**To:** Design team
**Subject:** Kick-off, floating pond skimmer with built-in pump

A garden brand wants a floating skimmer for owners of ponds up to 25 m² who are tired of netting leaves. The brand has it made under contract, 20,000 a year, and will put its own 45 × 30 mm label where it shows above the water.

**What it must do**
- Draw in 2,500 l/h from the surface, and keep skimming the surface as it fills or settles.
- Hold at least 0.5 l of leaves, and hold back finer dirt. Up to 0.3 kg of wet leaves is lifted out at a time.
- Return the water below the surface at under 0.3 m/s on average, without driving itself round the pond.
- Work in water only 400 mm deep.

**Supply and safety**
- 230 V, 50 Hz, 45 W, on a 10 m cable with an earthed CEE 7/7 plug. The house has a 30 mA residual current device.
- IPX8, and EN 60335-2-55 for garden pond appliances.
- Fingers must not reach powered moving parts while it is assembled.
- A stalled or dry pump must protect itself, and start again unaided.

**Size and mass, without the cable**
- Within 330 × 300 × 270 mm.
- Under 2 kg.
- No more than 40 mm showing above the water at work.

**Use and abuse**
- It runs day and night from spring to autumn, in full sun, with algae and grit in the water.
- Owners will grab whatever sticks out and lift it with water still inside: allow 45 N at the worst point.
- They will also haul it in on a tether: allow 60 N.
- Leaves, filter and pump must all come out for cleaning without tools.

The choice of layout, processes and suppliers is open.

The designer's answer:

**1. What the pond asks for**

2,500 l/h is 0.69 l/s. A weir passes this at a depth of (Q / 1.84b)^⅔. That gives 9 mm if water reaches all 457 mm of a 146 mm rim, and 13 mm if it comes only through three 70° gaps. I plan for 11 mm. Over 25 m² that layer holds 275 l, or about 7 minutes of pumping. The hard part is keeping a rim within millimetres of the right depth while the load changes.

The handling cases are 45 N up at a float's tip, 60 N outward on the tether, and 0.3 kg in the basket.

**2. Three floats, so that the surface stays open**

A single ring float of 80 to 150 mm radius would give 1.26 l in only 25 mm of depth, but it would wall the weir off from the surface. Two floats leave one axis unsteady. Three at 120° are steady and leave three wide gaps.

The floats carry an estimated 0.92 kg, including a metre of hanging cable. They displace 0.93 l up to their seams and 1.30 l in all, so the pond stands at the seam at rest. Running draws the tub down 9 mm over about 160 cm², which takes 0.14 kg off the floats. The unit rises 8 mm and shows 34 mm.

**3. A rim that follows the water**

A fixed rim is simpler. But the floats' waterline area is about 180 cm², so 0.3 kg, at worst borne in full, sinks the body by 300 / 180 = 17 mm. A rim set 11 mm deep would then lie 28 mm deep and draw mostly clean water.

So the rim is a loose polypropylene ring that slides in the tub. Its hollow crest traps 27 cm³ of air, which gives 0.26 N; the light plastic brings the lift to about 0.32 N. It can rise 28 mm from its working height, which covers the 17 mm, and fall 13 mm. With the pump off and the basket empty, its crest stands 9 mm above the pond: about 33 cm³ of the ring is then out of the water, which just uses up its lift. The leaves then lie under water, where 0.3 kg of them, with at most 40% solid matter of 1.5 g/cm³, weighs 120 × (1 − 1 / 1.5) = 40 g. That sinks the body by 40 / 180 = 2 mm and leaves the crest 7 mm clear; it takes 0.9 × 180 = 162 g to bring it level. With a rise of only 21 mm the crest would stand 2 mm clear, and about 35 g would drown it. At the upper stop the skirt's foot is still 3 mm below the basket's rim, but only 35 mm of the skirt is guided, so the ring has to be tested for jamming.

Only a narrow flange runs in the bore, with 0.6 mm a side at the bottom. Six ribs guide the skirt with 0.7 mm of play, and their lower ends are the upper stop.

**4. Leaves first, grit second**

The basket holds about 0.58 l behind slots of 3.3 to 4.1 mm. Below it lies a 20 mm foam pad on a grid. The basket is ASA, which sinks, and its lifting post is vented so that trapped air can't float it.

The basket's rim is 139 mm wide and the ring's throat 124 mm, so the ring must come out first. I accept that extra twist for a full-width basket.

**5. The pump hangs under the deck, inlet up**

A horizontal rotor would need an elbow from the deck to the pump. A vertical one plugs its 28.6 mm inlet straight into the deck, so it draws only filtered water. The rotor sits 25 mm off centre, which puts the heavy stator on the centre line and keeps the rim level.

Two lugs twist 45° into the deck. A pip, a cradle at the motor's flanks and two foam cushions hold the pump there.

**6. A wet rotor that may start either way**

A dry motor needs a rotating seal, which grit would wear all season. A low-voltage brushless motor needs a supply and a controller, and nobody has asked for speed control. A two-pole synchronous motor with its magnet in the water needs neither.

- **Head:** a 40 mm impeller at 3,000 rpm has a tip speed of 6.3 m/s, and v²/2g is 2 m at shut-off. What is left at 2,500 l/h isn't worked out yet, so the pump's curve has to be measured.
- **Torque:** the estimated need at full flow is 0.08 N m, or 0.08 × 314 = 25 W. Pull-out is estimated at 0.11 N m.
- **Starting:** eccentric poles park the magnet askew. The rotor can turn about 255° before its dog meets the impeller.
- **Bearings:** two polymer bushes run on a fixed 4 mm ceramic shaft with 0.06 mm of play, at 0.63 m/s, wetted by the pond.

The direction of rotation is left to chance, so the blades are straight. That costs some efficiency.

**7. Keeping 230 V out of the pond**

Epoxy encloses everything live in the pump, and a 1.3 mm moulded well parts it from the rotor. A self-resetting 105 °C trip lies against one coil. The stack is earthed through a riveted brass strap.

The cable passes a grommet in the lower housing and a sleeve in the motor housing. Its jacket runs on into the resin with a ring crimped on it, so a pull doesn't reach the soldered joints. The earth core is the longest, and the last to go taut.

**8. Letting the water out quietly**

The pump's jet is spent on the lower housing's wall, 12 mm from the outlet. The water leaves through two opposed grilles and eight floor slots, about 30 cm² in all: 694 / 30 = 23 cm/s. The grilles' thrusts cancel.

**9. Where hands pull**

- **Float stem:** 45 N at the tip acts 74 mm from the stem, or 3.3 N m. Over a section modulus of about 850 mm³ that is 3.9 MPa.
- **Float hooks:** two of 11 × 1 mm take 45 / 22 = 2 MPa on a straight pull; any prying by the tip's lever is to be tested.
- **Tether eye:** 60 N over 24 mm² is 2.5 MPa.
- **Weir ring:** with the pump off its crest sticks out too. If one guide rib takes all 45 N on 2 × 1.7 mm, that is 13 MPa; a lift by one side of the ring is to be tested.

**10. Processes for 20,000 a year**

- **Injection moulding** suits all the housings, floats, ring, basket, grid, bobbins, carrier and impeller. It asks for even walls, mostly 2 to 2.4 mm, draft on nearly every face, and snap hooks that slides or shut-offs can form.
- **Materials:** ASA for the hull and floats, which stand in the sun; PP for the ring and grid, in a UV-stabilised grade for the ring, which is still to be specified; flame-rated PBT-GF30 round the windings; ABS for the chamber cover; PP-GF30 for the rotor carrier; acetal for the impeller.
- **Stamping** makes the 0.5 mm laminations, with pegs that lock them together, and the earth strap.
- **Reaming** finishes the bush seats, since their size sets the running play.
- **Compression moulding** makes the rubber shaft caps. The foam is sawn off a log.

**Bought parts**

Cable with plug, wire, thermal trip, epoxy, magnet, bushes, shaft, thrust washers, O-ring 50 × 2, rivets, terminal pins, grommet, cable sleeve, crimp ring, foam cushions and label.

**Assembly**

1. Stack and rivet the laminations with the earth strap. Wind the bobbins, push them on, tape on the trip, and solder the links between them.
2. Thread the cable through its grommet and sleeve, crimp on the ring, and seat the sleeve in the motor housing.
3. Lower in the stator, solder the cores at the open mouth, pour the resin, and bond the rear cover.
4. Build rotor, impeller, shaft, washers and caps as one cartridge. Push it into the well and clip on the chamber cover with its O-ring.
5. Twist the pump into the tub, seat the grommet, and snap on the lower housing with its cushions.
6. Weld and leak-test the floats, put the label on one, then click them in.
7. Drop in grid, foam and basket. Enter the ring through its notches and turn it 60°.

**Service**

Turn the ring and lift it out, then the basket and foam, and tip out the grid. For the pump, press two catches through their windows, pull off the lower housing and twist the pump free. Two finger tabs open its chamber, and the rotor cartridge pulls out.

**Check against the brief**

| Target | Verdict |
|---|---|
| 2,500 l/h at 45 W | Missed: even if the pump moves 2,500 l/h, only about 2,030 l/h comes from the surface, and the rest leaks in below the crest; 45 W to be tested, with 25 W estimated at the shaft |
| Skims as it fills or settles | To be tested; the ring's travel covers 17 mm of sinking |
| 0.5 l of leaves | Met on estimate: 0.58 l, and with the pump off a full basket leaves the crest 7 mm above the pond; the ring to be tested for jamming |
| 0.3 kg of leaves | Met on estimate: 0.37 kg of reserve |
| Fine dirt | To be tested |
| Outflow under 0.3 m/s, no drift | Met on average at the present pump flow: 0.23 m/s; at the larger one 0.275 m/s, to be measured; drift to be tested |
| 400 mm of water | Met: 211 mm draught at rest, and never over 237 mm afloat |
| 10 m cable, earthed plug | Met: bought as 10 m with a moulded CEE 7/7 plug |
| IPX8, EN 60335-2-55 | To be tested |
| Fingers kept out | To be tested with the test finger; the outlet's passages are under 10 mm wide |
| Stall and dry running | To be tested |
| 330 × 300 × 270 mm | Met: 297 × 267 × 237 mm |
| Under 2 kg | Met on estimate: 1.75 kg |
| 40 mm above water | Met on estimate: 34 mm |
| 45 N lift, 60 N tether | To be tested; the tub's walls behind socket and eye aren't proved |
| A season without a stop | To be tested |
| Cleaning without tools | Not shown yet: all three come out by hand on paper, but the forces on catches, bayonet and clips must be measured |
| Label | Met: 45 × 30 mm on one float's dome, above the seam |

**Weak spots**

- One flooded float sinks the unit: the other two displace 0.87 l against 0.92 kg. Every float is therefore leak-tested, but one cracked in use would still sink it. This stays open: the floats need a closed-cell foam filling, which the model lacks, and its mass must go into the balance.
- The weld lies at the waterline at rest.
- Some water bypasses the crest. The gap round the ring's flange, its notches and six openings in the tub's ledge come to about 5 cm². At 9 mm of head that passes about 0.6 × 0.42 m/s × 5 cm² = 0.13 l/s, nearly a fifth of the flow. A closer ring would leak less, but grit could jam it. I can't accept this loss: the pump must move 2,500 + 0.13 × 3,600 = 2,970 l/h. At the present tip speed that would take 0.08 × 2,970 / 2,500 = 0.095 N m, too near the pull-out, so impeller and outlet must be reworked to need no more than 0.08 N m, and tested for pull-out and within 45 W. The outflow then rises to 825 / 30 = 27.5 cm/s, only 8% under the limit, so it has to be measured.
- The ring is free to turn. With the pump off it could find its notches and float out, so ring or tub must get a stop against turning that a hand can still overcome, not yet drawn, and then a trial in wind.

**To the buyer**

The model that follows still has the smaller pump flow, and lacks the floats' foam filling and the ring's stop against turning. All three hold up its release: until the flow is changed, the skimmer takes too little from the surface.

design.py (build123d, millimetres) builds the pieces and their assembly, and ends with product, the parts list, where each made piece names the folder of its shop programs. Its other words: bodies: what moves as one, the first standing still; joins: how the copies of a body hold; joints: a tree, each at 0 in the pose drawn; holds_by: the pair that keeps a setting, or hand, or load; stops: copies that meet at the end of a range; cables: drawn only; order: each copy with the way it comes from, and how far; show: about six seconds of the product at work; in_place: wound, tied or threaded where it sits; carries: the load of its use; yearly: how many are made in a year; spec: the ratings, loads, sizes and flows of such a product; turn: leaves its place by turning; drives: what moves each axis; tools: tool points with their payload. Part 1 of 2:

FILE: design.py
"""Floating pond skimmer: 230 V, 45 W, 2500 l/h.

Three floats carry a tub. A pump under its deck draws the tub down, the weir ring sinks with the
level inside, and the pond's surface runs in over it, through a basket and a foam pad.
"""
import functools
import math

from build123d import *


HEIGHT = 237
WALL = 2.4
DRAFT = 1
FINE_DRAFT = 0.6  # sliding faces, ribs and cores
PLAY = 0.25  # a side, between mouldings
HOOK_PLAY = 0.3  # behind every catch, so that it always clicks home
RIB_T = 1.5


def lean(depth, angle=DRAFT):
    """How far a drafted face moves in over that depth."""
    return depth * math.tan(math.radians(angle))


# Floats: x runs outward from the skimmer's axis, z from the seam.
# The three displace 0.93 l up to the seam and 1.30 l in all. With a metre of hanging cable they carry 0.92 kg: at rest the water stands
# at the seam, with 0.37 kg in reserve. At work the drawn-down tub takes 0.14 kg off them, and the water stands 8 under the seam.
FLOAT_ANGLES = (90, 210, 330)
FLOAT_TIP, FLOAT_WAIST, FLOAT_HALF = 167, 112, 39.5
NOSE_R, FLANK_R, CORNER_R = 32, 120, 3.5
CRESCENT_R, CRESCENT_SLOPE = 80, 11
CAP_H, CAP_DRAFT, CAP_EDGE_R = 26, 4, 0.8
DOME_X, DOME_R, CAMBER_R, RIDGE_SLOPE = 119, 120, 300, 5  # arched along the ridge, and cambered to each side of it
TONGUE_H, TONGUE_INSET, SEAM_GAP = 1.6, 1.2, 0.4
DIRECTOR_INSET, DIRECTOR_W, DIRECTOR_FLANK = 1.6, 0.6, 30
SHELL_H, SHELL_DRAFT, BILGE_R = 53, 3, 10
STEM_X, STEM_L, STEM_W, STEM_H, STEM_R = 93, 16, 30, 30, 3.5
KNEE_H, KNEE_END = 22, 135  # the ribs that tie the stem into the hull
PRONG_Y, PRONG_W, PRONG_T = 11.5, 12, 2.2
BARB, BARB_H = 1, 4  # every catch overlaps by this much, behind this long a ramp
STICKER_X, STICKER_L, STICKER_W, STICKER_T = 113, 30, 45, 0.2

# Lower housing
# The pump's jet is spent on its wall; the water leaves at 0.23 m/s through two opposed grilles, whose thrusts cancel, and the drains.
BASE_H, BASE_R, BASE_DRAFT, BASE_EDGE_R = 86, 70, 2, 6
GRILLE_SLOTS, GRILLE_PITCH, GRILLE_Z, GRILLE_H = 9, 8, 30, 34
DRAIN_ROWS, DRAIN_PITCH, DRAIN_X, DRAIN_L, DRAIN_W = 4, 12, 46, 20, 4
CRADLE_YS, CRADLE_L, CRADLE_H = (0, 33), 12, 14
CUSHION_Y, CUSHION_L, CUSHION_W, CUSHION_T = 45, 30, 10, 3  # squeezed 30% under the motor
CATCH_X, CATCH_W, CATCH_T, CATCH_DROP = 66.4, 10, 2.2, 20
WINDOW_W, WINDOW_H = 16, 12  # a fingertip frees the catch

# Tub: z from the underside of its deck
LEDGE_Z, BORE_R, TUB_H = 35, 76.4, 89
HORN_H, HORN_HALF, HORN_DRAFT = 114, 25, 8  # behind each float the wall rises on, to just under the water
GUIDE_ANGLE, GUIDE_T, GUIDE_PLAY, GUIDE_WINDOW = 22, 2, 0.7, 4.4  # two ribs on each horn, their narrow faces without draft
LIP_H, LIP_T = 3, 2
SOCKET_Z, SOCKET_DEPTH, SOCKET_RIB_Y, SOCKET_RIB_T = HEIGHT - CAP_H - SHELL_H - BASE_H, 48, 8, 2
EYE_ANGLE, EYE_AT, EYE_D, EYE_HOLE, EYE_T = 270, 86, 14, 6, 3  # in the plane of the outlet and the cable
TWIST, STOP_T, STOP_L = 45, 3, 8
BRACE_W, BRACE_H = 12, 29
GATE_WELL_D, GATE_WELL_H = 5, 1.5  # where the sprue's stump is spotted off
PRONG_ROOT, PRONG_HOOK = -SHELL_H - STEM_H, -SHELL_H - SOCKET_DEPTH - HOOK_PLAY

# Weir ring: at 2500 l/h its crest runs 11 under the pond, and the tub is drawn down by 9
WEIR_R, WEIR_THROAT_R, WEIR_FUNNEL, CREST_W = 73.4, 62, 5, 4
WEIR_H, WEIR_HEM, WEIR_WALL = 58, 13, 2  # the hem traps 27 cm3 of air, for 0.32 N of lift
CELLS, CELL_WEB = 12, 1.2  # the air can't run to the higher side
FLANGE_GAP, FLANGE_T = 0.6, 2  # a side at the ledge; the bore's draft makes it 0.75 at work and 1.03 at the top
NOTCH_W, WEIR_TWIST = 4, 60  # turned so far, the notches in its flange pass the guide ribs, and it lifts out
WEIR_DOWN, WEIR_UP = 13, 28  # from its height at work: to the ledge, and to the guide ribs, where it rests with the pump off and 35 of it is still guided

# Grid, foam and basket
GRID_R, GRID_H, GRID_T, GRID_RIBS, GRID_RIB_H, GRID_FOOT_D = 67, 9.6, 2, 6, 3, 12
GRID_SLOTS = ((18, 24, 18), (30, 48, 24))  # count, radius, length
FOAM_D, FOAM_T = 139, 20
BASKET_H, BASKET_TOP_R, BASKET_FOOT_R, BASKET_WALL, BASKET_BAND = 47, 69.5, 64, 2, 7  # 0.6 l to its rim, 0.8 l to the weir's hem
BASKET_BARS, BASKET_FINS, FIN_T, SLOT_W = 48, 6, 2, 3.5
BASKET_SLOTS = ((12, 24, 16), (30, 46, 18))
FLOOR_RIB_H, FLOOR_RIB_END = 14, 5  # at the post and at the wall
POST_D, POST_H, POST_DRAFT, POST_VENT = 16, 74, 2, 2.5

# Pump: on the rotor's axis, z from the motor housing's rim, the stator toward +y
PUMP_OFFSET = 25  # puts the stator's weight on the skimmer's centre line
CASE_R, CASE_BACK, CASE_H, CASE_WALL, CASE_CORNER_R = 33.5, 82, 56, 2.2, 20
LID_T, LID_INSET = 2, 1.2
WELL_R, WELL_WALL, WELL_FLOOR, GROOVE_R = 10.7, 1.3, 8.5, 1.6
CHAMBER_R, CHAMBER_OUT_R, CHAMBER_TOP = 25, 28.8, 79
ORING_CORD, GLAND_W, GLAND_H, SPIGOT_H = 2, 1.7, 2.8, 6  # O-ring 50 x 2 of 50 Shore A, squeezed 15%
GLAND_LEAD, GLAND_LEAD_ANGLE = 1.5, 20
OUTLET_W, OUTLET_H, OUTLET_R, OUTLET_SILL, OUTLET_END = 21, 16, 4, 0.8, 30  # its mouth stands 12 off the lower housing's wall
VANE_T = 1.9  # leaves two passages under 10 wide, which keep a finger off the impeller
CLIP_X, CLIP_W, CLIP_T, CLIP_DROP, CLIP_BARB_W = 29.2, 18, 2, 17, 10
CLIP_KNEE, FLARE_L, FLARE_SLOPE = 20, 14, 30  # a fingertip under each flared end spreads the clip and lifts the cover
INLET_D, NECK_D, SUCTION_LIP, SPIDER_ARMS, SPIDER_H = 28.6, 33, 6, 3, 4.5
LUG_R, LUG_W, LUG_T, LUG_UNDER, LUG_RAMP, LUG_RAMP_L = 20, 10, 2.4, 2 * WALL + 0.1, 0.6, 2.5
PRY_L, PRY_W, PIP_AT, PIP_D, PIP_H, PIP_FLANK = 50, 14, 46, 4, 0.8, 40  # the pry lip's pip clicks into the deck, and holds the bayonet with 0.6 N m
STATOR_RESTS, REST_X, REST_T, REST_GRIP, REST_PLAY = (-9, 55), 17.5, 1.6, 8, 0.1

# Motor: two poles, 3000 rpm at 50 Hz
SHEET_T, SHEETS, STACK_Z = 0.5, 56, 15.5  # the die stacks to height, 28 +-0.25, with more or fewer sheets as the strip's gauge asks
STACK_PLAY, BORE_LEAD = 0.5, 1.2  # a side, in the bobbin
LEG_X, LEG_W, LEG_TIP, YOKE_Y = 14.5, 13, -12, 44.5
POLE_R, POLE_SHIFT = 13.1, 0.5  # the eccentric pole arcs park the rotor askew, so that it starts
LOCK_X, LOCK_Y, LOCK_D, LOCK_H = 17, -5, 2.5, 0.25  # half-sheared pegs lock the sheets, so that the legs can't fan out
RIVET_X, RIVET_D, RIVET_HOLE = 5, 3, 3.1
STRAP_L, STRAP_W, STRAP_T, STRAP_R, TAB_W, TAB_L, TAB_HOLE = 18, 8, 0.5, 1, 5, 11, 1.5
BOBBIN_Y, BOBBIN_L, BOBBIN_WALL, CHEEK_T, CHEEK_OVER = 29, 30, 1.1, 1.4, 0.35
COIL_DEPTH = 6.1  # 1300 turns of 0.28 wire on each leg
TAIL_D, TAIL_SLOT, TAIL_START, TAIL_FINISH = 0.4, 1, 4.8, 13  # the winding's two ends, and how far off the leg's middle they leave it
PIN_D, PIN_L, PIN_AT, PIN_WAIST_D, PIN_WAIST_L = 1.3, 9, 18, 0.9, 1.5
RAIL_W, RAIL_T, RAIL_H = 6, 3.4, 4
TRIP_L, TRIP_W, TRIP_T, TRIP_PITCH, TRIP_TAG = 20, 7.4, 3.6, 4, 3
SHAFT_D, SHAFT_L, BEARING_PLAY, END_PLAY = 4, 74, 0.06, 1
SEAT_D, SEAT_H, SEAT_Z, SEAT_FLOOR, SEAT_DEPTH = 8, 6, 4, 1.5, 4.2  # the shaft's rubber caps
FUNNEL_H, FUNNEL_ANGLE = 3, 30  # with the cap's nose it catches a shaft that leans by 2.8; the well lets it lean by 2.2
CAP_BODY_D, CAP_BORE, CAP_NOSE, BEAD_D, BEAD_R, BEADS_Z = 7.6, 3.7, 1.5, 8.6, 0.6, (2.2, 3.6)
WASHER_D, WASHER_BORE, WASHER_T = 9.5, 4.2, 1
BUSH_D, BUSH_L, BUSH_FLANGE_D, BUSH_FLANGE_T, BUSH_PRESS = 5.5, 6, 9.5, 0.75, 0.08  # stock flanged bush 4 x 5.5 x 6, sold oversize for a seat of 5.5 H7; its bore as pressed in
MAGNET_D, MAGNET_BORE, MAGNET_L, KEY_W, KEY_H = 20, 9, 30, 2.5, 1.2
COLLAR_D, COLLAR_T, ROTOR_NECK_D, ROTOR_BORE, JOURNAL_D, JOURNAL_H, BUSH_LEAD = 16, 2, 10.8, 4.6, 8, 6.3, 0.3
DOG_R, DOG_W, SECTOR = 7.3, 3.8, 70
IMPELLER_D, IMPELLER_H, BLADES, BLADE_T = 40, 14, 6, 2.2
HUB_D, HUB_BORE, HUB_DEPTH, WEB_T, BOSS_D = 19, 15.6, 8, 2.4, 12

# Mains cable H05RN-F 3G0.75
CABLE_D, CORE_D, LEAD_D, CABLE_Z = 7, 2.2, 1.2, 42.5
SLEEVE_D, SLEEVE_BORE, SLEEVE_TAIL = 10, 6.4, 6.5  # squeezed 20% between the jacket and its hole
JACKET_IN, ANCHOR_D, ANCHOR_BORE, ANCHOR_L = 8, 8.6, 6.6, 4  # the jacket runs on into the resin, with a ring crimped on it
GROMMET_D, GROMMET_FLANGE_D, GROMMET_GAP, RUBBER_T = 11, 16, 3.1, 2
HANK_Y, HANK_R, HANK_TURNS, HANK_LAYERS, HANK_PITCH = 154, 79, 16 / 3, 5, 7.4
PLUG_D, PLUG_L, PLUG_AT = 37, 52, (-92, 88)

STACK_H = SHEETS * SHEET_T
STACK_MID = STACK_Z + STACK_H / 2
STACK_TOP = STACK_Z + STACK_H
PIN_Y = BOBBIN_Y + BOBBIN_L / 2
COIL_END = PIN_Y - CHEEK_T
TRIP_Y = COIL_END - 1
RIVET_Y = YOKE_Y + LEG_W / 2
TAB_HOLE_Y = STRAP_W / 2 + TAB_L - TAB_W / 2
OUTLET_Z = CASE_H + OUTLET_SILL + OUTLET_H / 2
ORING_DROP = GLAND_LEAD + GLAND_H / 2
PUMP_Z = BASE_H + WALL - LUG_UNDER - CHAMBER_TOP  # it hangs on its lugs
SEAM_Z = HEIGHT - CAP_H
GRID_Z = BASE_H + WALL
BASKET_Z = GRID_Z + GRID_H + FOAM_T
WEIR_Z = BASE_H + LEDGE_Z + WEIR_DOWN
GUIDE_Z = LEDGE_Z + WEIR_DOWN + WEIR_UP + FLANGE_T
GUIDE_R = WEIR_R + GUIDE_PLAY
GUIDE_ANGLES = [angle + side * GUIDE_ANGLE for angle in FLOAT_ANGLES for side in (1, -1)]
SHAFT_Z = SEAT_Z + SEAT_FLOOR
UPPER_SEAT_Z = SHAFT_Z + SHAFT_L + SEAT_FLOOR
ROTOR_Z = SEAT_Z + SEAT_H + WASHER_T + BUSH_FLANGE_T
ROTOR_L = UPPER_SEAT_Z - SEAT_H - END_PLAY - WASHER_T - BUSH_FLANGE_T - ROTOR_Z
IMPELLER_Z = ROTOR_Z + ROTOR_L - JOURNAL_H - HUB_DEPTH + 0.1
GROMMET_Z = PUMP_Z + CABLE_Z
GROMMET_Y = BASE_R - lean(BASE_H - GROMMET_Z, BASE_DRAFT) - WALL / 2 - 0.1
SLEEVE_Y = CASE_BACK - lean(CABLE_Z, FINE_DRAFT) - CASE_WALL / 2
JACKET_Y = SLEEVE_Y - CASE_WALL / 2 - RUBBER_T - JACKET_IN
ANCHOR_Y = JACKET_Y + JACKET_IN / 2
CATCH_TIP = BASE_R - WALL - lean(CATCH_DROP, BASE_DRAFT) + BARB
COIL_W = LEG_W + 2 * (PLAY + BOBBIN_WALL + COIL_DEPTH)
COIL_H = STACK_H + 2 * (STACK_PLAY + BOBBIN_WALL + COIL_DEPTH)
CHEEK_W, CHEEK_H = COIL_W + 2 * CHEEK_OVER, COIL_H + 2 * CHEEK_OVER
TAIL_AT = COIL_H / 2 - COIL_DEPTH + TAIL_SLOT / 2 + 0.1
TRIP_Z = STACK_MID - COIL_H / 2 - TRIP_T / 2
UP = (Align.CENTER, Align.CENTER, Align.MIN)
DOWN = (Align.CENTER, Align.CENTER, Align.MAX)


def outline(*corners, on=Plane.XZ):
    """A closed sketch through its corners; a third number rounds that corner."""
    with BuildSketch(on) as sketch:
        Polygon(*[corner[:2] for corner in corners], align=None)
        for a, b, *radius in corners:
            if radius:
                fillet(sketch.vertices().sort_by_distance((a, b, 0))[0], radius[0])
    return sketch.sketch


def pad(x, y, z, length, width, radius=0):
    """A level rectangle about that point."""
    with BuildSketch(Plane(origin=(x, y, z))) as sketch:
        RectangleRounded(length, width, radius) if radius else Rectangle(length, width)
    return sketch.sketch


def slot_rings(rings, width, z=0):
    """Rings of radial slots, each given by count, radius and length."""
    with BuildSketch(Plane.XY.offset(z)) as sketch:
        for count, radius, length in rings:
            with PolarLocations(radius, count, start_angle=180 / count):
                SlotOverall(length, width)
    return sketch.sketch


def barb(root, tip, width):
    """A catch that points along +x: its hook face is z = 0, its ramp lies below."""
    with BuildPart() as catch:
        extrude(outline((root, 0), (tip, 0), (tip, -0.5), (root, -BARB_H)), width / 2, both=True)
        extrude(pad(root, 0, 0, 2 * BARB_H, width), -BARB_H, taper=DRAFT, mode=Mode.INTERSECT)
    return catch.part


def rib(root, *corners, thickness=RIB_T):
    """An upright rib on the XZ plane through its corners, drafted away from the height of its root."""
    (x0, x1), (z0, z1) = [(min(values), max(values)) for values in zip(*corners)]
    with BuildPart() as web:
        extrude(outline(*corners), thickness, both=True)
        extrude(pad((x0 + x1) / 2, 0, root, x1 - x0 + 2, thickness), z0 + z1 - 2 * root, taper=FINE_DRAFT, mode=Mode.INTERSECT)
    return web.part


def polar(radius, angle):
    return radius * math.cos(math.radians(angle)), radius * math.sin(math.radians(angle))


# ---------------------------------------------------------------- floats

def float_plan(inset):
    """The shield: a round nose, and a shoulder and a flank on each side, all tangent."""
    nose_x = FLOAT_TIP - NOSE_R
    shoulder_r = ((nose_x - FLOAT_WAIST) ** 2 + FLOAT_HALF ** 2 - NOSE_R ** 2) / (2 * (FLOAT_HALF - NOSE_R))
    x, y = polar(NOSE_R - inset, math.degrees(math.atan2(shoulder_r - FLOAT_HALF, nose_x - FLOAT_WAIST)))
    back, side = polar(FLANK_R - inset, 112)
    nose, waist, heel = Vector(nose_x + x, y), Vector(FLOAT_WAIST, FLOAT_HALF - inset), Vector(FLOAT_WAIST + back, FLOAT_HALF - FLANK_R + side)
    with BuildSketch() as sketch:
        with BuildLine():
            ThreePointArc((nose.X, -nose.Y), (FLOAT_TIP - inset, 0), nose)
            for s in (1, -1):
                RadiusArc((nose.X, s * nose.Y), (waist.X, s * waist.Y), -s * (shoulder_r - inset))
                RadiusArc((waist.X, s * waist.Y), (heel.X, s * heel.Y), -s * (FLANK_R - inset))
            Line(heel, (heel.X, -heel.Y))
        make_face()
    return sketch.sketch


def float_block(inset, height, side_draft, crescent_draft, bilge=0):
    """The shield drawn up from the seam, its inner end hollowed to follow the weir."""
    with BuildPart() as block:
        extrude(float_plan(inset), height, dir=(0, 0, 1), taper=side_draft)
        if bilge:
            fillet([e for e in block.faces().sort_by(Axis.Z)[-1].edges() if e.geom_type != GeomType.LINE], bilge)
        Cone(CRESCENT_R + inset, CRESCENT_R + inset + lean(height + 1, crescent_draft), height + 1, align=UP, mode=Mode.SUBTRACT)
        crescent = min(block.faces(), key=lambda face: math.hypot(face.center().X, face.center().Y))
        fillet([e for e in crescent.edges() if e.bounding_box().size.Z > 0.5], CORNER_R - inset)
    return block.part


@functools.cache
def dome(inset):
    """All that lies under a float's top."""
    ridge, side = DOME_R - inset, FLOAT_HALF + 5
    with BuildPart() as roof:
        with BuildSketch(Plane(origin=(DOME_X, 0, CAP_H - DOME_R), x_dir=(0, 1, 0), z_dir=(-1, 0, 0))):
            with BuildLine():
                camber = JernArc((0, ridge), polar(1, -RIDGE_SLOPE), CAMBER_R, -math.degrees(side / CAMBER_R))
                Polyline(camber @ 1, ((camber @ 1).X, 0), (0, 0))
                mirror(about=Plane.YZ)
            make_face()
        revolve(axis=Axis((DOME_X, 0, CAP_H - DOME_R), (0, 1, 0)))
    return roof.part


@functools.cache
def make_float_cap():
    with BuildPart() as room:
        add(float_block(WALL, CAP_H, CAP_DRAFT, CRESCENT_SLOPE))
        add(dome(WALL), mode=Mode.INTERSECT)
    with BuildPart() as cap:
        add(float_block(0, CAP_H + 1, CAP_DRAFT, CRESCENT_SLOPE))
        add(dome(0), mode=Mode.INTERSECT)
        halves = cap.faces().sort_by(Axis.Z)[-2:]
        fillet([e for half in halves for e in half.edges() if abs(e.center().Y) > 0.1], CAP_EDGE_R)
        add(room.part, mode=Mode.SUBTRACT)
        # Step joint for the ultrasonic weld
        add(float_block(TONGUE_INSET - 0.2, TONGUE_H + SEAM_GAP, CAP_DRAFT, CRESCENT_SLOPE), mode=Mode.SUBTRACT)
        split(bisect_by=Plane.XY.offset(SEAM_GAP))
    return cap.part


def seam_plan(inset, z):
    """The float's outline at its seam, so far inside it."""
    with BuildSketch(Plane.XY.offset(z)) as sketch:
        add(float_plan(inset))
        Circle(CRESCENT_R + inset, mode=Mode.SUBTRACT)
        fillet(sketch.vertices().sort_by(Axis.X)[:2], CORNER_R - inset)
    return sketch.sketch


def float_hull(inset):
    """The float below its seam, with the stem that plugs into the tub."""
    with BuildPart() as hull:
        add(mirror(float_block(inset, SHELL_H - inset, SHELL_DRAFT, DRAFT, BILGE_R - inset), Plane.XY, mode=Mode.PRIVATE))
        stem = pad(STEM_X, 0, inset - SHELL_H, STEM_L - 2 * inset, STEM_W - 2 * inset, STEM_R - inset)
        extrude(stem, -STEM_H, taper=DRAFT)
    return hull.part


@functools.cache
def make_float_shell():
    with BuildPart() as prong:
        extrude(pad(STEM_X, PRONG_Y - PRONG_T / 2, PRONG_ROOT, PRONG_W, PRONG_T), PRONG_HOOK - BARB_H - PRONG_ROOT, taper=FINE_DRAFT)
        with Locations(Location((STEM_X, 0, PRONG_HOOK), (0, 0, 90))):
            add(barb(PRONG_Y - 0.8, PRONG_Y + 0.1 + BARB, PRONG_W - 1))
    floor, over = WALL / 2 - SHELL_H, WALL - SHELL_H + KNEE_H
    with BuildPart() as knees:
        with Locations(*[(0, side * (STEM_W - WALL) / 2, 0) for side in (1, -1)]):
            add(rib(floor, (CRESCENT_R, floor), (KNEE_END, floor), (KNEE_END, floor + WALL), (STEM_X + STEM_L / 2, over), (CRESCENT_R, over)))
    with BuildPart() as director:  # the weld melts this ridge and closes the seam; it stands unmelted here
        flank = lean(SEAM_GAP, DIRECTOR_FLANK)
        loft([seam_plan(DIRECTOR_INSET, TONGUE_H), seam_plan(DIRECTOR_INSET + flank, TONGUE_H + SEAM_GAP)], ruled=True)
        loft([seam_plan(DIRECTOR_INSET + DIRECTOR_W, TONGUE_H), seam_plan(DIRECTOR_INSET + DIRECTOR_W - flank, TONGUE_H + SEAM_GAP)], ruled=True, mode=Mode.SUBTRACT)
    with BuildPart() as shell:
        add(float_hull(0))
        add(float_block(TONGUE_INSET, TONGUE_H, CAP_DRAFT, CRESCENT_SLOPE))
        add(float_block(WALL - 0.1, TONGUE_H + 1, -FINE_DRAFT, -FINE_DRAFT), mode=Mode.SUBTRACT)
        add(float_hull(WALL), mode=Mode.SUBTRACT)
        add([knees.part, director.part, prong.part])
        mirror(prong.part, Plane.XZ)
    return shell.part


def make_sticker():  # left blank
    with BuildPart() as sticker:
        extrude(pad(STICKER_X, 0, 0, STICKER_L, STICKER_W, 1.5), CAP_H + 1)
        add(dome(-STICKER_T), mode=Mode.INTERSECT)
        add(dome(0), mode=Mode.SUBTRACT)
    return sticker.part


# ---------------------------------------------------------------- tub and lower housing

def pip(grow):
    with BuildPart() as cone:
        Cone(PIP_D / 2 + grow, PIP_D / 2 + grow - lean(PIP_H + grow, 90 - PIP_FLANK), PIP_H + grow, align=UP)
    return cone.part


def bore_at(z):
    return BORE_R + lean(z - LEDGE_Z, FINE_DRAFT)


def tub_body(inset):
    """The stepped bucket: the weir's bore above the ledge, the filter's room below. Above the sockets its outside draws in again."""
    low, high, foot = LEDGE_Z - WALL + inset, BORE_R + WALL - inset, BASE_R - inset
    waist, rise = high + lean(SOCKET_Z - low, FINE_DRAFT), lean(HORN_H - SOCKET_Z, FINE_DRAFT)
    wall = [(waist + rise, HORN_H)] if inset == WALL else [(waist, SOCKET_Z), (waist + rise * (2 * inset / WALL - 1), HORN_H)]
    with BuildPart() as body:
        revolve(outline((0, inset), (foot, inset, *([1] if inset else [])), (foot + lean(low), low, 0.5), (high, low, 2.8 - inset), *wall, (0, HORN_H)), Axis.Z)
    return body.part


def socket_block(grow, depth):
    """The room of a float's stem, run on inward to the tub's wall."""
    outer = STEM_X + STEM_L / 2 + PLAY + grow
    inner = BORE_R - 2 * STEM_R
    with BuildPart() as block:
        extrude(pad((outer + inner) / 2, 0, SOCKET_Z, outer - inner, STEM_W + 2 * (PLAY + grow), STEM_R + grow), -depth, taper=DRAFT)
    return block.part


def lead_in(z, depth):
    """All that lies over the tub's wall at that height, with a chamfer into the bore."""
    with BuildPart() as cutter:
        revolve(outline((0, z - depth - 0.2), (bore_at(z) - 0.2, z - depth - 0.2), (bore_at(z) + depth, z), (2 * BORE_R, z), (2 * BORE_R, HORN_H + 1), (0, HORN_H + 1)), Axis.Z)
    return cutter.part


def guide_window():
    """From the end of a guide rib down through the ledge: the way of the steel that forms that end."""
    back, under = bore_at(GUIDE_Z) + 0.1, LEDGE_Z - WALL - 1
    with BuildPart() as window:
        loft([pad((GUIDE_R - 0.1 + back) / 2, 0, GUIDE_Z, back - GUIDE_R + 0.1, GUIDE_T + 0.2),
              pad(back + lean(GUIDE_Z - under, FINE_DRAFT) - GUIDE_WINDOW / 2, 0, under, GUIDE_WINDOW, GUIDE_WINDOW)], ruled=True)
    return window.part


@functools.cache
def make_tub():
    waist, floor, under = bore_at(SOCKET_Z + WALL) + WALL, SOCKET_Z - SOCKET_DEPTH + WALL, LEDGE_Z - WALL
    with BuildPart() as pocket:
        add(socket_block(0, SOCKET_DEPTH - WALL))
        with Locations((0, 0, floor)):
            Cone(waist + lean(SOCKET_Z - floor, FINE_DRAFT), waist, SOCKET_Z - floor, align=UP, mode=Mode.SUBTRACT)
        face = STEM_X - STEM_L / 2 + 0.2
        for y in (-SOCKET_RIB_Y, SOCKET_RIB_Y):
            extrude(pad((face + BORE_R) / 2, y, floor, face - BORE_R, SOCKET_RIB_T), SOCKET_Z - floor - 2, taper=FINE_DRAFT, mode=Mode.SUBTRACT)
        extrude(pad(STEM_X, 0, floor, PRONG_W + 1, 2 * (PRONG_Y + 0.1)), -WALL - 1)
    with BuildPart() as socket:
        add(socket_block(WALL, SOCKET_DEPTH))
        Cone(BORE_R + 0.8 + lean(under), BORE_R + 0.8, under, align=UP, mode=Mode.SUBTRACT)
    with BuildPart() as intake:  # between two horns
        half, reach = 180 / len(FLOAT_ANGLES) - HORN_HALF, 1.5 * BORE_R
        extrude(outline((0, 0), polar(reach, -half), polar(reach, half), on=Plane.XY.offset(HORN_H + 1)), TUB_H - HORN_H - 3, dir=(0, 0, 1), taper=HORN_DRAFT)
        add(lead_in(TUB_H, 0.6), mode=Mode.INTERSECT)
    with BuildPart() as eye:  # for the tether, on two gussets that reach the ledge
        with BuildSketch(Plane.XY.offset(SOCKET_Z)):
            with Locations((EYE_AT - EYE_D / 2, 0)):
                SlotCenterToCenter(EYE_D, EYE_D)
            with Locations((EYE_AT, 0)):
                Circle(EYE_HOLE / 2, mode=Mode.SUBTRACT)
        extrude(amount=-EYE_T)
        root = SOCKET_Z - EYE_T
        with Locations(*[(0, side * (EYE_D + EYE_HOLE) / 4, 0) for side in (1, -1)]):
            add(rib(root, (BORE_R, root), (EYE_AT + EYE_HOLE / 2, root), (BORE_R + WALL - 0.6, LEDGE_Z + 1), (BORE_R, LEDGE_Z + 1), thickness=GUIDE_T))
    with BuildPart() as catch:
        extrude(pad(CATCH_X - CATCH_T / 2, 0, 0, CATCH_T, CATCH_W + 1), -CATCH_DROP - BARB_H, taper=FINE_DRAFT)
        with Locations((0, 0, -CATCH_DROP)):
            add(barb(CATCH_X - 0.8, CATCH_TIP, CATCH_W))
    with BuildPart() as tub:
        add(tub_body(0))
        add(eye.part, rotation=(0, 0, EYE_ANGLE))
        with PolarLocations(0, len(FLOAT_ANGLES), FLOAT_ANGLES[0]):
            add(socket.part)
            add(pocket.part, mode=Mode.SUBTRACT)
        add(tub_body(WALL), mode=Mode.SUBTRACT)
        add(lead_in(HORN_H, 0.5), mode=Mode.SUBTRACT)
        with PolarLocations(0, len(FLOAT_ANGLES), EYE_ANGLE):
            add(intake.part, mode=Mode.SUBTRACT)
        # Ribs that guide the weir's skirt; their lower ends stop its flange
        back, top = bore_at(HORN_H) + 0.3, HORN_H - 0.7
        with Locations(*[Rot(Z=angle) for angle in GUIDE_ANGLES]):
            add(rib(GUIDE_Z, (GUIDE_R, GUIDE_Z), (back, GUIDE_Z), (back, top), (GUIDE_R + 1, top), (GUIDE_R, top - 1), thickness=GUIDE_T))
            add(guide_window(), mode=Mode.SUBTRACT)
        # Lip that centres the lower housing, and the two catches that hold it
        lip = BASE_R - WALL - PLAY
        with BuildPart():
            revolve(outline((lip - LIP_T, 0), (lip, 0), (lip - 0.1, 0.8 - LIP_H), (lip - 0.8, -LIP_H), (lip - LIP_T + 0.1, -LIP_H)), Axis.Z)
            with PolarLocations(BASE_R, 3, angular_range=270):
                Box(BASE_R, CATCH_W + 7, 2 * LIP_H, mode=Mode.SUBTRACT)
        with PolarLocations(0, 2):
            add(catch.part)
        # Tongue that shuts the cable's slot and holds the grommet down
        drop = BASE_H - GROMMET_Z
        with BuildPart():
            loft([pad(0, BASE_R - 2.35, 0, GROMMET_D + 1, 3.1), pad(0, GROMMET_Y + 0.1, 3 - drop, GROMMET_D - 0.3, 2)])
            with Locations(Location((0, GROMMET_Y, -drop), (90, 0, 0))):
                Cylinder(GROMMET_D / 2, 10, mode=Mode.SUBTRACT)
        back = BASE_R - WALL - 1
        add(rib(0, (back, 0), (back, -BRACE_H), (back - 0.8, -BRACE_H), (back - BRACE_W, 0), thickness=2), rotation=(0, 0, 90))
        # Gate well, with the wall raised over it
        with Locations((0, 0, WALL)):
            Cone(GATE_WELL_D / 2 + 1, 1, GATE_WELL_H, align=UP)
        Cone(GATE_WELL_D / 2, 0, GATE_WELL_H, align=UP, mode=Mode.SUBTRACT)
        # Suction port: a bayonet, with a stop behind each of the pump's lugs and a dimple for its pip
        with Locations((0, -PUMP_OFFSET, 0)):
            Cylinder(NECK_D / 2 + PLAY, WALL, align=UP, mode=Mode.SUBTRACT)
            Cone(NECK_D / 2 + PLAY + 0.6, NECK_D / 2 + PLAY, 0.6, align=UP, mode=Mode.SUBTRACT)
            Box(2 * LUG_R + 1, LUG_W + 1, WALL, align=UP, rotation=(0, 0, TWIST), mode=Mode.SUBTRACT)
            with Locations(*[(s * (LUG_R - STOP_T / 2), -s * ((LUG_W + STOP_L) / 2 + PLAY), WALL) for s in (1, -1)]):
                Box(STOP_T, STOP_L, LUG_T, align=UP)
            with Locations((0, PIP_AT, 0)):
                add(pip(0.1), mode=Mode.SUBTRACT)
    return tub.part


def base_body(inset):
    foot = BASE_R - inset - lean(BASE_H - inset, BASE_DRAFT)
    with BuildPart() as body:
        revolve(outline((0, inset), (foot, inset, BASE_EDGE_R - inset), (BASE_R - inset, BASE_H), (0, BASE_H)), Axis.Z)
    return body.part


def grommet_notch():
    """A drafted U through the lower housing's wall, open at its rim."""
    radius, z = GROMMET_D / 2, GROMMET_Z
    top = radius + lean(BASE_H + 1 - z, DRAFT)
    with BuildPart() as cutter:
        with BuildSketch(Plane.XZ.offset(-BASE_R / 2)):
            with BuildLine():
                ThreePointArc((-radius, z), (0, z - radius), (radius, z))
                Polyline((radius, z), (top, BASE_H + 1), (-top, BASE_H + 1), (-radius, z))
            make_face()
        extrude(amount=BASE_R, dir=(0, 1, 0))
    return cutter.part


def side_openings():
    """A catch's window and the grille under it, toward +x."""
    with BuildPart() as cutter:
        with BuildSketch(Plane.YZ.offset(BASE_R)):
            with Locations((0, BASE_H - CATCH_DROP + HOOK_PLAY)):
                Rectangle(WINDOW_W, WINDOW_H, align=(Align.CENTER, Align.MAX))
            with Locations((0, GRILLE_Z)), GridLocations(GRILLE_PITCH, 0, GRILLE_SLOTS, 1):
                SlotOverall(GRILLE_H, DRAIN_W, rotation=90)
        extrude(amount=-BASE_R / 4)
    return cutter.part


@functools.cache
def make_lower_housing():
    face, floor, top = CASE_R + PLAY, WALL / 2, WALL + CRADLE_H
    cradle = rib(floor, (face, floor), (face + CRADLE_L, floor), (face + 3, top), (face + 1.2, top), (face + lean(CRADLE_H), top - 3), thickness=1.8)
    with BuildPart() as housing:
        add(base_body(0))
        add([base_body(WALL), grommet_notch()], mode=Mode.SUBTRACT)
        with PolarLocations(0, 2):
            add(side_openings(), mode=Mode.SUBTRACT)
        with BuildSketch():
            with GridLocations(2 * DRAIN_X, DRAIN_PITCH, 2, DRAIN_ROWS):
                SlotOverall(DRAIN_L, DRAIN_W)
        extrude(amount=WALL, mode=Mode.SUBTRACT)
        # Cradle that holds the motor by its flanks, so that the bayonet can't twist back
        with Locations(*[Location((0, y, 0), angle) for y in CRADLE_YS for angle in (0, 180)]):
            add(cradle)
    return housing.part


def make_cushion():  # the two carry the pump and press it up against the deck
    with BuildPart() as cushion:
        Box(CUSHION_L, CUSHION_W, CUSHION_T, align=UP)
    return cushion.part


# ---------------------------------------------------------------- weir and filter

def weir_corners(inset):
    """Skirt, crest, funnel and hem, from the skirt's foot inward."""
    top_r, throat, hem = WEIR_R - lean(WEIR_H, FINE_DRAFT), WEIR_THROAT_R, WEIR_H - WEIR_HEM
    return [(WEIR_R - inset * 0.75, 0), (top_r - inset, WEIR_H - inset, 2.6 - inset), (top_r - CREST_W + inset / 4, WEIR_H - inset, 4 - inset),
            (throat + inset, WEIR_H - WEIR_FUNNEL - inset * 0.6, 4 - inset), (throat + inset - lean(WEIR_HEM), hem)]


@functools.cache
def make_weir_ring():
    """An upturned channel: the air under its crest lifts it, and a falling level in the tub lets it sink."""
    with BuildPart() as flange:  # its narrow edge is all that runs in the bore; with the guide ribs it makes a bayonet
        Cylinder(BORE_R - FLANGE_GAP, FLANGE_T, align=UP)
        Hole(WEIR_R - WEIR_WALL / 2)
        with Locations(*[Location((*polar(WEIR_R + 0.1, angle - WEIR_TWIST), 0), angle - WEIR_TWIST) for angle in GUIDE_ANGLES]):
            Box(2 * NOTCH_W, NOTCH_W, FLANGE_T, align=(Align.MIN, Align.CENTER, Align.MIN), mode=Mode.SUBTRACT)
    channel = weir_corners(WEIR_WALL / 2)[1:]
    web = rib(WEIR_H - WEIR_WALL / 2, (channel[0][0], WEIR_H - WEIR_HEM), *channel, thickness=CELL_WEB)
    with BuildPart() as ring:
        revolve(outline(*weir_corners(0), *weir_corners(WEIR_WALL)[::-1]), Axis.Z)
        add(flange.part)
        with PolarLocations(0, CELLS):
            add(web)
    return ring.part


def basket_body(inset):
    with BuildPart() as body:
        revolve(outline((0, inset), (BASKET_FOOT_R - inset, inset, 3 - inset), (BASKET_TOP_R - 0.2 - inset, BASKET_H - BASKET_BAND),
                        (BASKET_TOP_R - inset, BASKET_H), (0, BASKET_H)), Axis.Z)
    return body.part


def basket_post(inset):
    foot, floor = POST_D / 2 - inset, BASKET_WALL - inset
    with BuildPart() as post:
        revolve(outline((0, floor - 1), (POST_D / 2 + 4, floor - 1), (POST_D / 2 + 4, floor), (foot, floor, 0.8 + inset),
                        (foot - lean(POST_H, POST_DRAFT), POST_H - inset, 3.5 - inset), (0, POST_H - inset)), Axis.Z)
    return post.part


@functools.cache
def make_basket():
    seat = BASE_H + LEDGE_Z - BASKET_Z
    guide = BASE_R - WALL + lean(LEDGE_Z) - 0.5
    with BuildPart() as fin:  # centres the basket and stands on the tub's ledge
        extrude(outline((BASKET_FOOT_R - 2, 0.5), (guide - 1, 0.5), (guide, seat - 1.5), (guide, seat), (BASKET_TOP_R - 0.05 - lean(BASKET_H, FINE_DRAFT), seat),
                        (BASKET_TOP_R - 0.2, BASKET_H - BASKET_BAND), (BASKET_FOOT_R - 2, BASKET_H - BASKET_BAND)), FIN_T, both=True)
        extrude(pad(BASKET_FOOT_R, 0, BASKET_H - BASKET_BAND, 40, FIN_T + 0.2), BASKET_BAND - BASKET_H, taper=FINE_DRAFT, mode=Mode.INTERSECT)
    with BuildPart() as slot:
        extrude(pad(BASKET_FOOT_R + 3, 0, 0, 18, SLOT_W + 0.6), BASKET_H - BASKET_BAND - 1, taper=FINE_DRAFT)
    with BuildPart() as basket:
        add(basket_body(0))
        with PolarLocations(0, BASKET_FINS):
            add(fin.part)
        add(basket_body(BASKET_WALL), mode=Mode.SUBTRACT)
        with PolarLocations(0, BASKET_BARS, 180 / BASKET_BARS):
            add(slot.part, mode=Mode.SUBTRACT)
        extrude(slot_rings(BASKET_SLOTS, SLOT_W), BASKET_WALL, mode=Mode.SUBTRACT)
        with PolarLocations(0, BASKET_FINS):
            add(rib(1, (POST_D / 2 - 1, 1), (BASKET_FOOT_R - 0.5, 1), (BASKET_FOOT_R - 0.5, BASKET_WALL + FLOOR_RIB_END), (POST_D / 2 - 1, BASKET_WALL + FLOOR_RIB_H)))
        # The post that it is lifted by, vented so that no air floats the basket up
        add(basket_post(0))
        add(basket_post(BASKET_WALL), mode=Mode.SUBTRACT)
        Hole(POST_VENT / 2)
    return basket.part


def make_foam_pad():  # 20 pores an inch, cut 3 over the tub's bore
    with BuildPart() as foam:
        Cylinder(FOAM_D / 2, FOAM_T, align=UP)
    return foam.part


@functools.cache
def make_foam_grid():
    under, top_r = GRID_H - GRID_T, GRID_R - lean(GRID_H)
    with BuildPart() as grid:
        revolve(outline((0, GRID_H), (top_r, GRID_H, 2.5), (GRID_R, 0), (GRID_R - GRID_T, 0), (top_r - GRID_T, under, 0.5), (0, under)), Axis.Z)
        for k in range(GRID_RIBS // 2):
            extrude(pad(0, 0, under, 2 * top_r - GRID_T, 1.4).rotate(Axis.Z, k * 360 / GRID_RIBS), -GRID_RIB_H, taper=DRAFT)
        # Hollow foot under the middle
        foot = GRID_FOOT_D / 2
        Cone(foot - lean(under), foot, under, align=UP)
        Cone(foot - RIB_T + lean(under), foot - RIB_T, under, align=UP, mode=Mode.SUBTRACT)
        extrude(slot_rings(GRID_SLOTS, SLOT_W + 0.5, under), GRID_T, mode=Mode.SUBTRACT)
    return grid.part


# ---------------------------------------------------------------- pump housings

def case_plan(inset):
    with BuildSketch() as plan:
        with Locations((0, (CASE_BACK - CASE_R) / 2)):
            Rectangle(2 * (CASE_R - inset), CASE_BACK + CASE_R - 2 * inset)
        fillet(plan.vertices().group_by(Axis.Y)[-1], CASE_CORNER_R - inset)
        fillet(plan.vertices().group_by(Axis.Y)[0], CASE_R - 1 - inset)
    return plan.sketch


def case_body(inset):
    with BuildPart() as body:
        extrude(case_plan(inset), CASE_H - inset, taper=FINE_DRAFT)
        fillet(body.faces().sort_by(Axis.Z)[-1].edges(), CASE_WALL + 0.5 - inset if inset else 1.5)
    return body.part


def well(grow):
    """The rotor's well, with its water groove and the seat of the lower shaft cap."""
    floor = WELL_FLOOR - grow
    with BuildPart() as body:
        with Locations((0, 0, floor)):
            Cone(WELL_R + grow, WELL_R + grow + lean(CASE_H - floor, FINE_DRAFT), CASE_H - floor, align=UP)
        with Locations((0, -WELL_R, floor)):
            Cone(GROOVE_R + grow, GROOVE_R + grow + lean(CASE_H - floor, DRAFT), CASE_H - floor, align=UP)
        seat, slope = SEAT_D / 2 + grow, 0.1 * bool(grow)
        revolve(outline((0, SEAT_Z - grow), (seat, SEAT_Z - grow), (seat + slope, floor - 0.4), (seat + slope + 0.4, floor), (0, floor)), Axis.Z)
    return body.part


@functools.cache
def stator_room():
    """The dry room round the well, with the four ribs that the stack rests on and is centred by."""
    top, face, low = CASE_H - CASE_WALL, LEG_X + LEG_W / 2 + REST_PLAY, STACK_TOP - REST_GRIP
    rest = rib(top, (REST_X, top), (CASE_R, top), (CASE_R, low), (face + 1.2, low), (face + lean(REST_GRIP, FINE_DRAFT), low + 2), (face, STACK_TOP),
               (REST_X + lean(top - STACK_TOP), STACK_TOP), thickness=REST_T)
    with BuildPart() as room:
        add(case_body(CASE_WALL))
        add(well(WELL_WALL), mode=Mode.SUBTRACT)
        with Locations(*[Location((0, y, 0), angle) for y in STATOR_RESTS for angle in (0, 180)]):
            add(rest, mode=Mode.SUBTRACT)
    return room.part


def chamber_room():
    gland, mouth = CHAMBER_R + GLAND_W, CHAMBER_TOP - GLAND_LEAD
    with BuildPart() as room:
        revolve(outline((0, CASE_H), (CHAMBER_R - 0.1, CASE_H, 0.6), (CHAMBER_R + PLAY, mouth - GLAND_H), (gland, mouth - GLAND_H), (gland, mouth),
                        (gland + lean(GLAND_LEAD, GLAND_LEAD_ANGLE), CHAMBER_TOP), (0, CHAMBER_TOP)), Axis.Z)
    return room.part


def outlet_nozzle():
    """Stands on the case, toward -y."""
    foot, depth = CASE_H - CASE_WALL / 2, OUTLET_END - CHAMBER_R + 5
    with BuildPart() as nozzle:
        extrude(pad(0, depth / 2 - OUTLET_END, foot, OUTLET_W + 2 * CASE_WALL, depth), OUTLET_Z + OUTLET_H / 2 + CASE_WALL - foot, taper=FINE_DRAFT)
        fillet(nozzle.faces().sort_by(Axis.Z)[-1].edges().filter_by(Axis.Y), OUTLET_R + CASE_WALL)
    return nozzle.part


def outlet_bore():
    start = CHAMBER_R - 5
    with BuildPart() as bore:
        with BuildSketch(Plane.XZ.offset(start)) as passage:
            with Locations((0, OUTLET_Z)):
                RectangleRounded(OUTLET_W, OUTLET_H, OUTLET_R)
        extrude(passage.sketch, OUTLET_END + 1 - start, taper=-FINE_DRAFT)
        with BuildSketch(Plane.XZ.offset(start)) as vane:
            with Locations((0, OUTLET_Z)):
                Rectangle(VANE_T, 2 * OUTLET_H)
        extrude(vane.sketch, OUTLET_END - 1 - start, taper=FINE_DRAFT, mode=Mode.SUBTRACT)
    return bore.part


def cable_hole():
    with BuildPart() as hole:
        with Locations(Location((0, SLEEVE_Y, CABLE_Z), (90, 0, 0))):
            Cylinder(SLEEVE_D / 2, 2 * CASE_WALL)
    return hole.part


@functools.cache
def motor_housing_skin():
    with BuildPart() as skin:
        add(case_body(0))
        with Locations((0, 0, CASE_H)):
            Cone(CHAMBER_OUT_R + lean(CHAMBER_TOP - CASE_H, FINE_DRAFT) - 0.1, CHAMBER_OUT_R - 0.1, CHAMBER_TOP - CASE_H, align=UP)
    return skin.part


@functools.cache
def make_motor_housing():
    hook = CHAMBER_TOP - CLIP_DROP
    with BuildPart() as housing:
        add(motor_housing_skin())
        add(outlet_nozzle())
        with Locations(Location((0, 0, hook), (180, 0, 0)), Location((0, 0, hook), (0, 180, 0))):
            add(barb(CLIP_X - 1.3, CLIP_X + 0.2 + BARB, CLIP_BARB_W))
        add([stator_room(), well(0), chamber_room(), outlet_bore(), cable_hole()], mode=Mode.SUBTRACT)
        extrude(case_plan(LID_INSET), LID_T, taper=DRAFT, mode=Mode.SUBTRACT)
    return housing.part


@functools.cache
def make_rear_cover():
    with BuildPart() as cover:
        extrude(case_plan(LID_INSET + 0.2), LID_T, taper=DRAFT)
        chamfer(cover.faces().sort_by(Axis.Z)[-1].edges(), 0.3)
    return cover.part


def clip_window():
    with BuildPart() as window:
        with Locations((CLIP_X + CLIP_T, 0, -CLIP_DROP - HOOK_PLAY)):
            Box(3 * CLIP_T, CLIP_BARB_W + 0.6, BARB_H + 2 * HOOK_PLAY, align=UP)
    return window.part


def clip_corners(share):
    """Down a clip and out along its flared end, that share of the way through it from the inner face."""
    slant = lean(CLIP_KNEE, FINE_DRAFT)
    knee, rise = CLIP_X + slant + share * (CLIP_T - 2 * slant), share * CLIP_T / math.cos(math.radians(FLARE_SLOPE))
    return [(CLIP_X + share * CLIP_T, 0), *[(x, rise - CLIP_KNEE - lean(x - CLIP_X, FLARE_SLOPE)) for x in (knee, CLIP_X + FLARE_L)]]


@functools.cache
def make_chamber_cover():  # z from the chamber's rim
    seat = UPPER_SEAT_Z - CHAMBER_TOP
    bore, neck, top = INLET_D / 2, NECK_D / 2, LUG_UNDER + LUG_T
    mouth, funnel = seat - SEAT_DEPTH - FUNNEL_H, SEAT_D / 2 + lean(FUNNEL_H, FUNNEL_ANGLE)
    with BuildPart() as clip:
        extrude(outline(*clip_corners(0), *clip_corners(1)[::-1]), CLIP_W / 2, both=True)
        extrude(pad(CLIP_X, 0, 0, 4 * FLARE_L, CLIP_W), -2 * CLIP_KNEE, taper=FINE_DRAFT, mode=Mode.INTERSECT)
        add(clip_window(), mode=Mode.SUBTRACT)
    with BuildPart() as lugs:  # ramped, so that they draw the cover up to the deck
        half = [(LUG_W / 2, top), (LUG_W / 2, LUG_UNDER + LUG_RAMP), (LUG_W / 2 - LUG_RAMP_L, LUG_UNDER)]
        extrude(outline(*half, *[(-y, z) for y, z in half[::-1]], on=Plane.YZ), LUG_R, both=True)
        Cylinder(LUG_R, top, align=UP, mode=Mode.INTERSECT)
    with BuildPart() as cover:
        with BuildSketch():
            Circle(CHAMBER_OUT_R)
            Rectangle(2 * (CLIP_X + CLIP_T), CLIP_W)
            RectangleRounded(PRY_W, PRY_L, 4, align=(Align.CENTER, Align.MIN))
        extrude(amount=WALL)
        with Locations((0, PIP_AT, WALL)):
            add(pip(0))
        with PolarLocations(0, 2):
            add(clip.part)
        # Spigot that carries the O-ring, with the shoulder that pushes it past the gland's lead-in
        shoulder = CHAMBER_R + GLAND_W - 0.15
        revolve(outline((CHAMBER_R - 2, 0), (shoulder + 0.2, 0), (shoulder, -GLAND_LEAD), (CHAMBER_R, -GLAND_LEAD), (CHAMBER_R, -GLAND_LEAD - GLAND_H),
                        (CHAMBER_R - 0.7, -SPIGOT_H), (CHAMBER_R - 1.9, -SPIGOT_H)), Axis.Z)
        # Inlet: suction lip below, bayonet neck above
        revolve(outline((0, -SUCTION_LIP), (neck - 0.3, -SUCTION_LIP), (neck - 0.1, 0), (neck, WALL), (neck - 0.1, top - 0.5), (neck - 0.6, top), (0, top)), Axis.Z)
        add(lugs.part)
        revolve(outline((0, -SUCTION_LIP), (bore + 0.15, -SUCTION_LIP), (bore, 0), (bore + 0.15, top), (0, top)), Axis.Z, mode=Mode.SUBTRACT)
        # Spider with the seat of the upper shaft cap, and the funnel that finds it
        for k in range(SPIDER_ARMS):
            extrude(pad(bore / 2 + 0.5, 0, 0, bore, 2).rotate(Axis.Z, 90 + k * 360 / SPIDER_ARMS), -SPIDER_H, taper=DRAFT)
        revolve(outline((0, mouth), (funnel + 0.9, mouth), (funnel + 1, 0), (funnel + 0.6, seat + 2, 2), (0, seat + 2)), Axis.Z)
        revolve(outline((0, mouth), (funnel, mouth), (SEAT_D / 2 + lean(SEAT_DEPTH, FINE_DRAFT), seat - SEAT_DEPTH), (SEAT_D / 2, seat), (0, seat)), Axis.Z, mode=Mode.SUBTRACT)
    return cover.part


def make_o_ring():
    with BuildPart() as ring:
        Torus(CHAMBER_R + ORING_CORD / 2, ORING_CORD / 2)
    return ring.part


# ---------------------------------------------------------------- stator

def lamination_plan():
    with BuildSketch() as plan:
        with Locations((0, (LEG_TIP + YOKE_Y + LEG_W) / 2)):
            RectangleRounded(2 * LEG_X + LEG_W, YOKE_Y + LEG_W - LEG_TIP, 1)
        with Locations((0, LEG_TIP)):
            RectangleRounded(2 * LEG_X - LEG_W, 2 * (YOKE_Y - LEG_TIP), 0.5, mode=Mode.SUBTRACT)
        for side in (1, -1):
            with BuildSketch(mode=Mode.SUBTRACT):
                with Locations((0, side * POLE_SHIFT)):
                    Circle(POLE_R)
                with Locations((side * LEG_X, 0)):
                    Rectangle(LEG_W, 4 * POLE_R, mode=Mode.INTERSECT)
    return plan.sketch


def make_lamination():
    with BuildPart() as sheet:
        extrude(lamination_plan(), SHEET_T)
        with Locations((RIVET_X, RIVET_Y), (-RIVET_X, RIVET_Y)):
            Hole(RIVET_HOLE / 2)
        with Locations((LOCK_X, LOCK_Y), (-LOCK_X, LOCK_Y)):
            Cylinder(LOCK_D / 2, SHEET_T + LOCK_H, align=UP)
            Cylinder(LOCK_D / 2, LOCK_H, align=UP, mode=Mode.SUBTRACT)
    return sheet.part


def make_earth_strap():  # on the stack's face that looks out of the housing
    with BuildPart() as strap:
        with BuildSketch() as plan:
            Rectangle(STRAP_L, STRAP_W)
            Rectangle(TAB_W, STRAP_W / 2 + TAB_L, align=(Align.CENTER, Align.MIN))
            fillet(plan.vertices(), STRAP_R)
            with Locations((RIVET_X, 0), (-RIVET_X, 0)):
                Circle(RIVET_HOLE / 2, mode=Mode.SUBTRACT)
            with Locations((0, TAB_HOLE_Y)):
                Circle(TAB_HOLE / 2, mode=Mode.SUBTRACT)
        extrude(amount=STRAP_T)
    return strap.part


def make_rivet():
    grip, head_r, head_h = STACK_H + STRAP_T, 0.875 * RIVET_D, 0.6 * RIVET_D
    with BuildPart() as rivet:
        with BuildSketch(Plane.XZ):
            with BuildLine():
                Polyline((head_r, 0), (RIVET_D / 2, 0), (RIVET_D / 2, -grip), (head_r, -grip))
                TangentArc((0, head_h), (head_r, 0), tangent=(1, 0))
                TangentArc((0, -grip - head_h), (head_r, -grip), tangent=(1, 0))
                Line((0, head_h), (0, -grip - head_h))
            make_face()
        revolve(axis=Axis.Z)
    return rivet.part


def bobbin_bore():
    """Half of the leg's room, from the bobbin's middle toward +z, with the lead-in at its mouth."""
    with BuildPart() as bore:
        extrude(pad(0, 0, 0, LEG_W + 2 * PLAY, STACK_H + 2 * STACK_PLAY), BOBBIN_L / 2 - BORE_LEAD, taper=-FINE_DRAFT)
        extrude(bore.faces().sort_by(Axis.Z)[-1], BORE_LEAD, taper=-30)
        extrude(bore.faces().sort_by(Axis.Z)[-1], RAIL_H)
    return bore.part

def make_terminal_pin():  # moulded into the bobbin's rail, which grips its waist
    with BuildPart() as pin:
        Cylinder(PIN_D / 2, PIN_L, align=UP)
        with Locations((0, 0, RAIL_H / 2)):
            Cylinder(PIN_D / 2, PIN_WAIST_L, mode=Mode.SUBTRACT)
            Cylinder(PIN_WAIST_D / 2, PIN_WAIST_L)
    return pin.part


def bobbin_pins():
    """Blind: the whole cheek lies between them and the winding."""
    return [Pos(0, side * PIN_AT, BOBBIN_L / 2) * make_terminal_pin() for side in (1, -1)]


@functools.cache
def bobbin_body():
    tube_w, tube_h, end = COIL_W - 2 * COIL_DEPTH, COIL_H - 2 * COIL_DEPTH, BOBBIN_L / 2
    with BuildPart() as half:
        with BuildSketch(Plane.YZ) as tube:
            Rectangle(tube_h + 0.2, BOBBIN_L - CHEEK_T)
        extrude(tube.sketch, tube_w / 2, taper=FINE_DRAFT)
        with BuildSketch(Plane.YZ) as cheeks:
            with Locations((0, end - CHEEK_T / 2), (0, CHEEK_T / 2 - end)):
                Rectangle(CHEEK_H, CHEEK_T)
        extrude(cheeks.sketch, CHEEK_W / 2, taper=FINE_DRAFT)
        fillet(half.edges().group_by(Axis.X)[-1].filter_by(Axis.Z), 3)
        with Locations(*[(0, s * PIN_AT, end - CHEEK_T / 2) for s in (1, -1)]):
            Box(RAIL_W / 2, RAIL_T, RAIL_H + CHEEK_T / 2, align=(Align.MIN, Align.CENTER, Align.MIN))
    with BuildPart() as body:
        add(half.part)
        mirror(half.part, Plane.YZ)
        add([bobbin_bore(), bobbin_bore().mirror(Plane.XY)], mode=Mode.SUBTRACT)
        # Slots that lead the winding's start and finish out to the pins
        for side, x in ((1, TAIL_START), (-1, TAIL_FINISH)):
            with BuildSketch(Plane.YZ.offset(x - TAIL_SLOT / 2)) as slot:
                with Locations((side * TAIL_AT, end)):
                    Rectangle(TAIL_SLOT, 2 * CHEEK_T + 0.2)
            extrude(slot.sketch, CHEEK_W / 2 - x + 1, taper=-FINE_DRAFT, mode=Mode.SUBTRACT)
    return body.part


@functools.cache
def make_bobbin():  # z along the stator's leg
    with BuildPart() as bobbin:
        add(bobbin_body())
        add(bobbin_pins(), mode=Mode.SUBTRACT)
    return bobbin.part


def make_coil():
    with BuildPart() as coil:
        with BuildSketch():
            RectangleRounded(COIL_W, COIL_H, COIL_DEPTH)
            Rectangle(COIL_W - 2 * COIL_DEPTH, COIL_H - 2 * COIL_DEPTH + 0.2, mode=Mode.SUBTRACT)
        extrude(amount=BOBBIN_L / 2 - CHEEK_T, both=True)
    return coil.part


def make_thermal_trip():  # y = 0 is the end with its two tags
    with BuildPart() as trip:
        extrude(pad(0, -TRIP_L / 2, 0, TRIP_W, TRIP_L, 1), TRIP_T / 2, both=True)
        with Locations(*[(s * TRIP_PITCH / 2, TRIP_TAG / 2, 0) for s in (1, -1)]):
            Box(2, TRIP_TAG, 1)
    return trip.part


# ---------------------------------------------------------------- rotor

def make_shaft():
    with BuildPart() as shaft:
        Cylinder(SHAFT_D / 2, SHAFT_L, align=UP)
        chamfer(shaft.edges().filter_by(GeomType.CIRCLE), 0.3)
    return shaft.part


@functools.cache
def make_shaft_cap():  # its two beads are squeezed 18% between shaft and seat
    out, bore = CAP_BODY_D / 2, CAP_BORE / 2
    with BuildPart() as cap:
        revolve(outline((0, 0), (out - lean(CAP_NOSE, FUNNEL_ANGLE), 0), (out, CAP_NOSE), (out, SEAT_H), (bore + 0.4, SEAT_H), (bore, SEAT_H - 0.4), (bore, SEAT_FLOOR), (0, SEAT_FLOOR)), Axis.Z)
        with Locations(*[(0, 0, z) for z in BEADS_Z]):
            Torus(BEAD_D / 2 - BEAD_R, BEAD_R)
    return cap.part


def make_thrust_washer():  # captive on the shaft, behind its cap
    with BuildPart() as washer:
        Cylinder(WASHER_D / 2, WASHER_T, align=UP)
        Hole(WASHER_BORE / 2)
    return washer.part


def make_bush():  # z = 0 is the back of its flange; pond water lubricates it, and the upper one's flange keeps the impeller on its journal
    bore, out, end = (SHAFT_D + BEARING_PLAY) / 2, (BUSH_D + BUSH_PRESS) / 2, BUSH_L - BUSH_FLANGE_T
    with BuildPart() as bush:
        revolve(outline((bore + 0.2, -BUSH_FLANGE_T), (BUSH_FLANGE_D / 2, -BUSH_FLANGE_T), (BUSH_FLANGE_D / 2, 0), (out, 0), (out, end - 0.3), (out - 0.2, end),
                        (bore + 0.2, end), (bore, end - 0.2), (bore, 0.2 - BUSH_FLANGE_T)), Axis.Z)
    return bush.part


def magnet_bore():
    with BuildSketch() as bore:
        Circle(MAGNET_BORE / 2)
        Rectangle(MAGNET_BORE + 2 * KEY_H, KEY_W)
    return bore.sketch


def make_magnet():  # keyed to its carrier, magnetised across the diameter
    with BuildPart() as magnet:
        Cylinder(MAGNET_D / 2, MAGNET_L, align=UP)
        extrude(magnet_bore(), MAGNET_L, mode=Mode.SUBTRACT)
    return magnet.part
